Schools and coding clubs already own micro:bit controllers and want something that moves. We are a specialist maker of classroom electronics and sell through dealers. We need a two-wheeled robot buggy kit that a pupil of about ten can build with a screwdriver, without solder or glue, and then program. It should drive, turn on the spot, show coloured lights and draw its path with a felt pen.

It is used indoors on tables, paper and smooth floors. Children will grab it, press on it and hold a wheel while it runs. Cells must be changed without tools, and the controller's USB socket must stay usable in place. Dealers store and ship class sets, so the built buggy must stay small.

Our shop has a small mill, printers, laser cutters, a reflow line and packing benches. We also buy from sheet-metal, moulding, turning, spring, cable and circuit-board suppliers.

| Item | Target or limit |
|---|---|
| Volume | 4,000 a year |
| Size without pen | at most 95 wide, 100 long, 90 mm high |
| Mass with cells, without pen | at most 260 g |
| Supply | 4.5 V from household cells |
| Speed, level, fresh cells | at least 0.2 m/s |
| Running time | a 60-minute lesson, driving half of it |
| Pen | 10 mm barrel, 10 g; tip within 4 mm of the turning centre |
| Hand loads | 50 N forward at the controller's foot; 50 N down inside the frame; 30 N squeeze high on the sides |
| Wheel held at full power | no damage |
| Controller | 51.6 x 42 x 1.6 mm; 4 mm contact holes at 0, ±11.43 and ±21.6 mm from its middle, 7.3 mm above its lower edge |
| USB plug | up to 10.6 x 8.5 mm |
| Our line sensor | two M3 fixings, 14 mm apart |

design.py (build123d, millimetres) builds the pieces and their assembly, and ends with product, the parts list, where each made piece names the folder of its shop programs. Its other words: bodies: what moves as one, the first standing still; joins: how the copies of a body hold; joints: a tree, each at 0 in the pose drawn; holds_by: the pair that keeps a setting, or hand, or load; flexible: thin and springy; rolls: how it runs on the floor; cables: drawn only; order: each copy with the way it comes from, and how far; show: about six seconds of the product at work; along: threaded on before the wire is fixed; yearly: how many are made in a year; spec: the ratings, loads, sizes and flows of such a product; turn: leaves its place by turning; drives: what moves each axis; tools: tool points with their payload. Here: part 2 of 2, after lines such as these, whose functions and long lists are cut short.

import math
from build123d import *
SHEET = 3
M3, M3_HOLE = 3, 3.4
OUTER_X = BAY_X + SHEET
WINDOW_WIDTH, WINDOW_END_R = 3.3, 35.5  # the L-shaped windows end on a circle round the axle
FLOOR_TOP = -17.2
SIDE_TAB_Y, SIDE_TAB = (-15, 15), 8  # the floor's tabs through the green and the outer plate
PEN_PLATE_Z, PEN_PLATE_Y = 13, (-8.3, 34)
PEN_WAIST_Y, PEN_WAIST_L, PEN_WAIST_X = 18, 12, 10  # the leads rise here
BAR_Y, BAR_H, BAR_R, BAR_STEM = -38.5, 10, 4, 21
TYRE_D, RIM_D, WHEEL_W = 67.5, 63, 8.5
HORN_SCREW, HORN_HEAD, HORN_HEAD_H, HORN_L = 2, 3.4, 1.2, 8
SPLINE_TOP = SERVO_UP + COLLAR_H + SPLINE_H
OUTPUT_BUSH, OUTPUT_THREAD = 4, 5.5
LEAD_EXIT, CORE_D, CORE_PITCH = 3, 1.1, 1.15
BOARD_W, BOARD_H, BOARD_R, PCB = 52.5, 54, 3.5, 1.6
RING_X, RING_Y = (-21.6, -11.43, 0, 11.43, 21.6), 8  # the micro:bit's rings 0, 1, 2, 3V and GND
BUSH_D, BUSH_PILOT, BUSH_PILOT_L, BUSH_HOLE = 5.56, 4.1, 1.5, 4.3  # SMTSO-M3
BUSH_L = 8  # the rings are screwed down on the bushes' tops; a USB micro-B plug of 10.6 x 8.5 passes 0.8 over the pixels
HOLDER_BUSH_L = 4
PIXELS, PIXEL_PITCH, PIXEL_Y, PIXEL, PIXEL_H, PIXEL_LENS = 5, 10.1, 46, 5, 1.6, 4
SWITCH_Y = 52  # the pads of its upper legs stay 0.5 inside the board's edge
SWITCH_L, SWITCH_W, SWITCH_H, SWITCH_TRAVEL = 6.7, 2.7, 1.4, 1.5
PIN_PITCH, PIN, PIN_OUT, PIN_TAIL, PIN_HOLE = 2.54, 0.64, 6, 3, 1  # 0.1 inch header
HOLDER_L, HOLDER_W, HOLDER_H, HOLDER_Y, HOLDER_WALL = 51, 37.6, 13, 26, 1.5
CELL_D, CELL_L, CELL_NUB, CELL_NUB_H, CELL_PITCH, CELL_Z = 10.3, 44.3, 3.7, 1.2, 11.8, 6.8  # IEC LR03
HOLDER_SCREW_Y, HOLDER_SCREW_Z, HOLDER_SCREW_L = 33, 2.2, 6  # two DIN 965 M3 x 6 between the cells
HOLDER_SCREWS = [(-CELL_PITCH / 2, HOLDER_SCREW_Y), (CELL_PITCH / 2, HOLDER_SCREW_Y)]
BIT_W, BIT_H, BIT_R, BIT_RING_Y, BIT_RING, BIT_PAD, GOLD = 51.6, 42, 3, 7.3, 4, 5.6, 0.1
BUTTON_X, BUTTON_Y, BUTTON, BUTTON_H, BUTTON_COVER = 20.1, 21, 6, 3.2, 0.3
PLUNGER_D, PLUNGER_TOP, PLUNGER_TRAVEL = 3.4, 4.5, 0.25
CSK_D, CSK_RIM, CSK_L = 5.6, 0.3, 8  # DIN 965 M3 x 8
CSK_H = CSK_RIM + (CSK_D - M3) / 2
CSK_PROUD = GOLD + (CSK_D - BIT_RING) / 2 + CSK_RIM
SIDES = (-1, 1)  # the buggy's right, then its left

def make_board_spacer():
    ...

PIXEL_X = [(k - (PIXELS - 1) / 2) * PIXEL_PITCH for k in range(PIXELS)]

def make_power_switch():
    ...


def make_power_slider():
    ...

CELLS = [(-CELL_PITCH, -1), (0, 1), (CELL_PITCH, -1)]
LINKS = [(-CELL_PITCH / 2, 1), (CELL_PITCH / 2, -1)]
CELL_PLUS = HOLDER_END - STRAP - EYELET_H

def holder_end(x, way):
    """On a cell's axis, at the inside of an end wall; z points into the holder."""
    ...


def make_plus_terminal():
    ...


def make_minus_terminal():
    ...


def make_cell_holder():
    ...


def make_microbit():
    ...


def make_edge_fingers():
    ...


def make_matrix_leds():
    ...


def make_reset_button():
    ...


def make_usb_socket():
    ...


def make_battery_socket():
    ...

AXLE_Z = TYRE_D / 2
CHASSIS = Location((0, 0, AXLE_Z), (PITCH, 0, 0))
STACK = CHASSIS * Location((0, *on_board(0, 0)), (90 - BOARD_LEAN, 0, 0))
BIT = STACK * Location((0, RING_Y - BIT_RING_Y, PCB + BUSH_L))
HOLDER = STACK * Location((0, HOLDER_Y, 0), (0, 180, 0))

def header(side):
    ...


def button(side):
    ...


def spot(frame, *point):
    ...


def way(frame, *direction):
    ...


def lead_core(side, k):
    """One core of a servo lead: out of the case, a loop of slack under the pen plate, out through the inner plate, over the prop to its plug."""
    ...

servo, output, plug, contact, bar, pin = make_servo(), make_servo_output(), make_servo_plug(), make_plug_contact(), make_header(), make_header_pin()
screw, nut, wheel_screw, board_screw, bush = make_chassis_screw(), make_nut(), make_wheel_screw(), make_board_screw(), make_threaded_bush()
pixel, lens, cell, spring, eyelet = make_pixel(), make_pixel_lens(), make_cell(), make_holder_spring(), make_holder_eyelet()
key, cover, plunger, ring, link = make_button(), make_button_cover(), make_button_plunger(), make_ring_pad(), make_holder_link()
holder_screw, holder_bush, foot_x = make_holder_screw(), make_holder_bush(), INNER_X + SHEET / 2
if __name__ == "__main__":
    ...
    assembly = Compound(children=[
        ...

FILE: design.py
        *[STACK * Location((x, PIXEL_Y, PCB)) * pixel for x in PIXEL_X],  # Pixel
        *[STACK * Location((x, PIXEL_Y, PCB)) * lens for x in PIXEL_X],  # Pixel lens
        STACK * Location((0, SWITCH_Y, PCB)) * make_power_switch(),  # Power switch-1
        STACK * Location((0, SWITCH_Y, PCB)) * make_power_slider(),  # Power slider-1
        *[header(s) * bar for s in SIDES],  # Header
        *[header(s) * Location((0, k * PIN_PITCH, 0)) * pin for s in SIDES for k in (-1, 0, 1)],  # Header pin
        *[header(s) * Location((0, 0, PIN_PITCH)) * plug for s in SIDES],  # Servo plug
        *[header(s) * Location((0, k * PIN_PITCH, PIN_PITCH)) * contact for s in SIDES for k in (-1, 0, 1)],  # Plug contact
        HOLDER * make_cell_holder(),  # Cell holder-1
        HOLDER * make_plus_terminal(),  # Plus terminal-1
        HOLDER * make_minus_terminal(),  # Minus terminal-1
        *[HOLDER * holder_end(*at) * link for at in LINKS],  # Holder link
        *[HOLDER * holder_end(x, -plus) * spring for x, plus in CELLS],  # Holder spring
        *[HOLDER * holder_end(x, end) * eyelet for x, _ in CELLS for end in (-1, 1)],  # Holder eyelet
        *[HOLDER * Location((x, y - HOLDER_Y, HOLDER_SCREW_Z)) * holder_screw for x, y in HOLDER_SCREWS],  # Holder screw
        *[HOLDER * Location((x, plus * (CELL_PLUS - CELL_L), CELL_Z), (-90 * plus, 0, 0)) * cell for x, plus in CELLS],  # Cell
        STACK * Location((0, RING_Y, PCB)) * make_board_spacer(),  # Board spacer-1
        BIT * make_microbit(),  # Microbit-1
        *[BIT * Location((x, BIT_RING_Y, 0)) * ring for x in RING_X],  # Ring pad
        BIT * make_edge_fingers(),  # Edge fingers-1
        BIT * make_matrix_leds(),  # Matrix LEDs-1
        BIT * make_reset_button(),  # Reset button-1
        BIT * make_usb_socket(),  # USB socket-1
        BIT * make_battery_socket(),  # Battery socket-1
        *[button(s) * key for s in SIDES],  # Button
        *[button(s) * cover for s in SIDES],  # Button cover
        *[button(s) * plunger for s in SIDES],  # Button plunger
        *[BIT * Location((x, BIT_RING_Y, PCB + CSK_PROUD)) * board_screw for x in RING_X],  # Board screw
    ])


def copies(name, count):
    return [f"{name}-{k + 1}" for k in range(count)]


SERVO = "hobby servo micro 9 g FS90R, turns on and on, 4.8 V 0.55 A, 0.127 N m, 110 rpm"
MICROBIT = "BBC micro:bit controller board, 3 V, with radio, accelerometer and compass"
CELL_HOLDER = "battery holder 3 x AAA, 51 x 37.6 x 13, solder pins, 4.5 V"
SLIDE_SWITCH = "slide switch SPDT MSK-12C02, surface mount, 1.5 mm travel"
SERVO_PLUG = "servo lead plug, three-way socket 2.54 mm, 3 A"
PIN_HEADER = "pin header 1x3, 2.54 mm pitch, straight, 3 A"
RGB_LED = "WS2812B addressable RGB LED 5050, 5 V 0.2 W"
WHITE = "#f3f3f1 plastic"
TOUGH_SHEET = "acrylic (impact-modified)"  # for the 3 mm plates: plain acrylic breaks sharply in a fall
STACK_OUT = way(STACK, 0, 0, 1)
UP, AHEAD = way(CHASSIS, 0, 0, 1), way(CHASSIS, 0, -1, 0)
BACK_OF_STACK, DOWN = way(STACK, 0, 0, -1), way(CHASSIS, 0, 0, -1)
SWING = 20  # the stack's foot swings out by this angle, and then it drops from under the hooks
SWUNG = STACK * Location((0, 0, 0), (-SWING, 0, 0))
TURN = round(math.pi * TYRE_D)  # the way that one turn of the wheels covers
WHEELS = (("right wheel", 1, -1), ("left wheel", 2, 1))
HOLDER_PARTS = ["Cell holder-1", "Plus terminal-1", "Minus terminal-1", *copies("Holder link", 2), *copies("Holder spring", 3), *copies("Holder eyelet", 6)]
BUSH_COPIES = [*copies("Threaded bush", len(RING_X)), *copies("Holder bush", len(HOLDER_SCREWS))]
MICROBIT_PARTS = ["Microbit-1", *copies("Ring pad", 5), "Edge fingers-1", "Matrix LEDs-1", "Reset button-1", "USB socket-1", "Battery socket-1", *copies("Button", 2), *copies("Button cover", 2), *copies("Button plunger", 2)]

product = {
    "name": "Two-wheeled micro:bit buggy (:MOVE mini MK2)",
    "yearly": 4000,
    "pieces": {
        "Floor plate": {"folder": "floor_plate", "material": TOUGH_SHEET, "finish": WHITE},
        "Inner plate": {"folder": "inner_plate", "material": TOUGH_SHEET, "finish": WHITE},
        "Green plate": {"folder": "green_plate", "material": TOUGH_SHEET, "finish": "#0a8238 plastic"},
        "Outer plate": {"folder": "outer_plate", "material": TOUGH_SHEET, "finish": WHITE},
        "Pen plate": {"folder": "pen_plate", "material": TOUGH_SHEET, "finish": WHITE},
        "Retaining bar": {"folder": "retaining_bar", "material": TOUGH_SHEET, "finish": WHITE},
        "Servo shim": {"folder": "servo_shim", "material": "acrylic", "finish": WHITE},
        "Board spacer": {"folder": "board_spacer", "material": "ABS", "finish": WHITE},
        "Wheel": {"folder": "wheel", "material": "ABS", "finish": "#f0efe0 plastic"},
        "Servo board": {"folder": "servo_board", "material": "FR4", "finish": "black plastic"},
        "Tyre": {"bought": "O-ring tyre 56 x 4.5, NBR 70", "material": "rubber NBR", "finish": "black rubber", "grams": 3.6},
        "Chassis screw": {"bought": "ISO7045 M3x12", "finish": "zinc steel"},
        "Nut": {"bought": "ISO4032 M3", "finish": "zinc steel"},
        "Servo screw": {"bought": "ISO7045 M2x10", "finish": "zinc steel"},
        "Servo nut": {"bought": "ISO4032 M2", "finish": "zinc steel"},
        "Board screw": {"bought": "countersunk cross screw DIN 965 M3 x 8", "material": "steel", "finish": "zinc steel", "grams": 0.45,
                        "threads": [{"male": True, "d": M3, "pitch": 0.5, "from": [0, 0, -CSK_H], "to": [0, 0, -CSK_L]}]},
        "Holder screw": {"bought": "countersunk cross screw DIN 965 M3 x 6", "material": "steel", "finish": "zinc steel", "grams": 0.35,
                         "threads": [{"male": True, "d": M3, "pitch": 0.5, "from": [0, 0, -CSK_H], "to": [0, 0, -HOLDER_SCREW_L]}]},
        "Wheel screw": {"bought": "servo horn screw M2 x 8, pan head", "material": "steel", "finish": "nickel", "grams": 0.25,
                        "threads": [{"male": True, "d": HORN_SCREW, "pitch": 0.4, "from": [0, 0, 0], "to": [0, 0, -HORN_L]}]},
        "Threaded bush": {"bought": "surface-mount threaded standoff SMTSO-M3-8, tinned steel", "material": "steel", "finish": "tin", "grams": 1.2,
                          "threads": [{"male": False, "d": M3, "pitch": 0.5, "from": [0, 0, BUSH_L], "to": [0, 0, -BUSH_PILOT_L]}]},
        "Holder bush": {"bought": "surface-mount threaded standoff SMTSO-M3-4, tinned steel", "material": "steel", "finish": "tin", "grams": 0.6,
                        "threads": [{"male": False, "d": M3, "pitch": 0.5, "from": [0, 0, HOLDER_BUSH_L], "to": [0, 0, -BUSH_PILOT_L]}]},
        "Servo": {"bought": SERVO, "material": "PC", "finish": "#14249a plastic", "grams": 8.6},
        "Servo output": {"bought": SERVO, "material": "acetal (POM)", "finish": "white plastic", "grams": 0.4,
                         "threads": [{"male": False, "d": HORN_SCREW, "pitch": 0.4, "from": [0, 0, SPLINE_TOP], "to": [0, 0, SPLINE_TOP - OUTPUT_THREAD]}]},
        "Servo plug": {"bought": SERVO_PLUG, "material": "PA6", "finish": "black plastic", "grams": 0.25},
        "Plug contact": {"bought": SERVO_PLUG, "material": "phosphor bronze", "finish": "gold", "grams": 0.08},
        "Header": {"bought": PIN_HEADER, "material": "PBT-GF30", "finish": "black plastic", "grams": 0.06},
        "Header pin": {"bought": PIN_HEADER, "material": "brass", "finish": "gold", "grams": 0.04},
        "Pixel": {"bought": RGB_LED, "material": "PA6", "finish": "white plastic", "grams": 0.1},
        "Pixel lens": {"bought": RGB_LED, "material": "silicone", "finish": "#fff8d8 plastic", "grams": 0.01},
        "Power switch": {"bought": SLIDE_SWITCH, "material": "steel", "finish": "nickel", "grams": 0.1},
        "Power slider": {"bought": SLIDE_SWITCH, "material": "PA6", "finish": "black plastic", "grams": 0.01},
        "Cell holder": {"bought": CELL_HOLDER, "material": "PP", "finish": "black plastic", "grams": 6},
        "Plus terminal": {"bought": CELL_HOLDER, "material": "steel", "finish": "nickel", "grams": 0.07},
        "Minus terminal": {"bought": CELL_HOLDER, "material": "steel", "finish": "nickel", "grams": 0.15},
        "Holder link": {"bought": CELL_HOLDER, "material": "steel", "finish": "nickel", "grams": 0.17},
        "Holder spring": {"bought": CELL_HOLDER, "material": "spring steel", "finish": "nickel", "grams": 0.07, "flexible": True},
        "Holder eyelet": {"bought": CELL_HOLDER, "material": "brass", "finish": "brass", "grams": 0.1},
        "Cell": {"bought": "CELL AAA", "grams": 11.5},
        "Microbit": {"bought": MICROBIT, "material": "FR4", "finish": "#1c1c1f plastic", "grams": 6.4},
        "Ring pad": {"bought": MICROBIT, "material": "copper", "finish": "gold", "grams": 0.02},
        "Edge fingers": {"bought": MICROBIT, "material": "copper", "finish": "gold", "grams": 0.03},
        "Matrix LEDs": {"bought": MICROBIT, "material": "epoxy", "finish": "#e9dfb4 plastic", "grams": 0.05},
        "Reset button": {"bought": MICROBIT, "material": "PA6", "finish": "grey plastic", "grams": 0.15},
        "USB socket": {"bought": MICROBIT, "material": "stainless steel 304", "finish": "nickel", "grams": 0.3},
        "Battery socket": {"bought": MICROBIT, "material": "PA6", "finish": "#efe8cc plastic", "grams": 0.3},
        "Button": {"bought": MICROBIT, "material": "PA6", "finish": "#6b4438 plastic", "grams": 0.17},
        "Button cover": {"bought": MICROBIT, "material": "stainless steel 304", "finish": "nickel", "grams": 0.06},
        "Button plunger": {"bought": MICROBIT, "material": "PA6", "finish": "black plastic", "grams": 0.02},
    },
    "bodies": {
        "chassis": ["Floor plate-1"],
        **{name: [f"Servo output-{n}", f"Wheel-{n}", f"Tyre-{n}", f"Wheel screw-{n}"] for name, n, _ in WHEELS},
        "slider": ["Power slider-1"],
        "button A": ["Button plunger-1"],
        "button B": ["Button plunger-2"],
    },
    "joins": [
        *[[f"Wheel-{n}", f"Servo output-{n}", "press"] for n in (1, 2)],
        *[[f"Tyre-{n}", f"Wheel-{n}", "press"] for n in (1, 2)],  # stretched by 5 % into its groove
        *[[part, "Servo board-1", "solder"] for part in (*BUSH_COPIES, *copies("Pixel", 5), *copies("Header pin", 6), "Power switch-1", "Plus terminal-1", "Minus terminal-1")],
        *[[part, "Microbit-1", "solder"] for part in ("Matrix LEDs-1", "Reset button-1", "USB socket-1", "Battery socket-1", *copies("Button cover", 2))],
        ["Edge fingers-1", "Microbit-1", "solder"],  # they are the board's own copper, plated with gold
        *[[contact, pin, "press"] for contact, pin in zip(copies("Plug contact", 6), copies("Header pin", 6))],  # spring contacts that pull off by hand
        ["Retaining bar-1", "Floor plate-1", "snap"],  # the floor's two catches hold its barbs; it pulls out by hand for a change of cells
    ],
    "joints": [
        *[{"name": name, "type": "hinge", "on": "chassis", "moves": name, "at": [side * OUTER_X, 0, AXLE_Z], "axis": [1, 0, 0]} for name, _, side in WHEELS],
        {"name": "power", "type": "slide", "on": "chassis", "moves": "slider", "at": spot(STACK, 0, SWITCH_Y, PCB + SWITCH_H / 2), "axis": [1, 0, 0], "range": [-SWITCH_TRAVEL, 0],
         "holds_by": ["Power slider-1", "Power switch-1"]},
        *[{"name": name, "type": "slide", "on": "chassis", "moves": name, "at": spot(button(side), 0, 0, BUTTON_H), "axis": BACK_OF_STACK, "range": [0, PLUNGER_TRAVEL]}
          for name, side in (("button A", -1), ("button B", 1))],
    ],
    # The servo gives 0.127 N m and 110 rpm at 4.8 V; these are its figures on three cells, rated at a third of stall.
    "drives": [{"joint": name, "by": [f"Servo-{n}", f"Servo output-{n}"], "rated": 0.04, "peak": 0.119, "speed": 620} for name, n, _ in WHEELS],
    "tools": [{"on": "Pen plate-1", "at": spot(CHASSIS, 0, 0, PEN_PLATE_Z), "payload_kg": 0.01}],
    "rolls": {"along": [0, -1, 0], "wheels": [[name, f"Tyre-{n}"] for name, n, _ in WHEELS]},
    # Rails, all on the servo board:
    #   VBAT  4.5 V from three AAA cells, behind a 1.5 A resettable fuse and transistors that block reversed cells.
    #   VSW   4.5 V, 1.4 A at most, through the power transistors, which the slide switch turns on; OFF cuts the drives.
    #         It feeds both servos (0.55 A each at stall) on the headers, and the five pixels (0.3 A).
    #   +3V3  3.3 V, 0.1 A from the regulator to the micro:bit, through the screws in its 3V and GND rings; a diode keeps USB power off VSW.
    # Signals, through the screws in rings 0, 1 and 2: ring 0 to the pixel chain, ring 1 to the right servo, ring 2 to the left.
    # Each servo has its driver inside; its lead is brown (ground), red (VSW) and orange (pulse), 26 AWG.
    "cables": [{"d": CORE_D, "finish": colour, "through": lead_core(side, k)} for side in SIDES for k, colour in ((-1, "#5a3320 plastic"), (0, "#d02a1e plastic"), (1, "#f08a1c plastic"))],
    "order": [
        {"group": "boards", "steps": [
            {"put": ["Servo board-1"]},
            *[{"put": [f"Pixel-{n}", f"Pixel lens-{n}"], "from": STACK_OUT, "travel": 10} for n in range(1, PIXELS + 1)],
            {"put": ["Power switch-1", "Power slider-1"], "from": STACK_OUT, "travel": 10},
            {"put": BUSH_COPIES, "from": STACK_OUT, "travel": 10},
            *[{"put": [f"Header-{n}", *copies("Header pin", 3 * n)[-3:]], "from": BACK_OF_STACK, "travel": 10} for n in (1, 2)],
            {"put": HOLDER_PARTS, "from": BACK_OF_STACK, "travel": 10},
            {"put": copies("Holder screw", 2), "from": BACK_OF_STACK, "travel": 20},  # before the holder's pins are soldered
            {"put": ["Board spacer-1"], "from": STACK_OUT, "travel": 12},
            {"put": MICROBIT_PARTS, "from": STACK_OUT, "travel": 12},
            {"put": copies("Board screw", 5), "from": STACK_OUT, "travel": 15},  # to 0.3 N m, metal on metal
            {"put": copies("Cell", 3), "from": BACK_OF_STACK, "travel": 20},
        ]},
        # Each servo is run from the boards and trimmed to its standstill now. Its plug goes ahead of it through the window.
        *[{"group": f"drive {n}", "steps": [
            {"put": [f"Inner plate-{n}"]},
            {"put": [f"Servo shim-{n}"], "from": [side, 0, 0], "travel": 10},
            {"put": [f"Servo-{n}", f"Servo output-{n}"], "from": [side, 0, 0], "travel": 25},
            *[step for k in (2 * n - 1, 2 * n) for step in (
                {"put": [f"Servo nut-{k}"], "from": [-side, 0, 0], "travel": 15},
                {"put": [f"Servo screw-{k}"], "from": [side, 0, 0], "travel": 15})],  # to 0.04 N m
        ]} for _, n, side in WHEELS],
        {"group": "frame", "steps": [
            {"put": ["Pen plate-1"]},
            *[{"put": [f"@drive {n}"], "from": [side, 0, 0], "travel": 12} for _, n, side in WHEELS],
        ]},
        {"put": ["Floor plate-1"]},
        {"put": ["@frame"], "from": UP, "travel": 20},
        # Each nut is held in its T-slot until its screw has caught. Every chassis screw to 0.06 N m: acrylic creeps and cracks.
        *[step for _, n, side in WHEELS for step in (
            {"put": [f"Nut-{n + 4}"], "from": [side, 0, 0], "travel": 15},
            {"put": [f"Chassis screw-{n + 4}"], "from": DOWN, "travel": 20})],
        # The leads go out through the keyholes and forward; then the side plates are hung on the floor's tabs.
        *[{"put": [f"{plate}-{n}"], "from": [side, 0, 0], "travel": 20} for plate in ("Green plate", "Outer plate") for _, n, side in WHEELS],
        *[step for _, n, side in WHEELS for k in (2 * n - 1, 2 * n) for step in (
            {"put": [f"Nut-{k}"], "from": DOWN, "travel": 20},
            {"put": [f"Chassis screw-{k}"], "from": [side, 0, 0], "travel": 20})],
        *[step for name, n, side in WHEELS for step in (
            {"group": name, "steps": [{"put": [f"Wheel-{n}"]}, {"put": [f"Tyre-{n}"], "from": [-side, 0, 0], "travel": 10}]},
            {"put": [f"@{name}"], "from": [side, 0, 0], "travel": 15},
            {"put": [f"Wheel screw-{n}"], "from": [side, 0, 0], "travel": 15})],
        {"group": "board stack", "steps": [
            {"put": ["@boards"]},
            # The plugs hang on the servos' leads, whose slack reaches the stack while it is held before the chassis.
            *[{"put": [f"Servo plug-{n}", *copies("Plug contact", 3 * n)[-3:]], "from": BACK_OF_STACK, "travel": 15} for n in (1, 2)],
        ]},
        {"put": ["@board stack"], "turn": {"at": spot(STACK, 0, BOARD_H, PCB), "axis": [1, 0, 0], "angle": -SWING},
         "path": [[1.2 * v for v in way(SWUNG, 0, -1, 0)], [50 * v for v in AHEAD]]},
        {"put": ["Retaining bar-1"], "from": UP, "travel": 8},
    ],
    "show": [
        {"move": {"power": -SWITCH_TRAVEL}, "seconds": 0.3},
        {"move": {"power": 0}, "light": True, "seconds": 0.4},
        {"move": {"button A": PLUNGER_TRAVEL}, "seconds": 0.2},
        {"move": {"button A": 0}, "seconds": 0.2},
        {"move": {"roll": TURN}, "seconds": 1.5},
        {"move": {"roll": -TURN / 2}, "seconds": 2.2},
        {"move": {"roll": 0}, "seconds": 1.2},
    ],
    "spec": {
        "grams": 220, "size": [85, None, None], "volts": 4.5,
        "loads": [*[{"joint": name, "newton_metres": 0.127} for name, _, _ in WHEELS],  # a blocked wheel
                  {"on": "Retaining bar-1", "newtons": 50, "way": AHEAD, "at": spot(CHASSIS, 0, BAR_Y, FLOOR_TOP + BAR_H)},  # a hand's push
                  {"on": "Outer plate-1", "newtons": 30, "way": [1, 0, 0], "at": spot(CHASSIS, -OUTER_X - SHEET, SIDE_TAB_Y[1], WINDOW_END_R)},  # a hand's grip
                  {"on": "Pen plate-1", "newtons": 50, "way": DOWN, "at": spot(CHASSIS, 0, PEN_WAIST_Y, PEN_PLATE_Z + SHEET)}],
    },
}
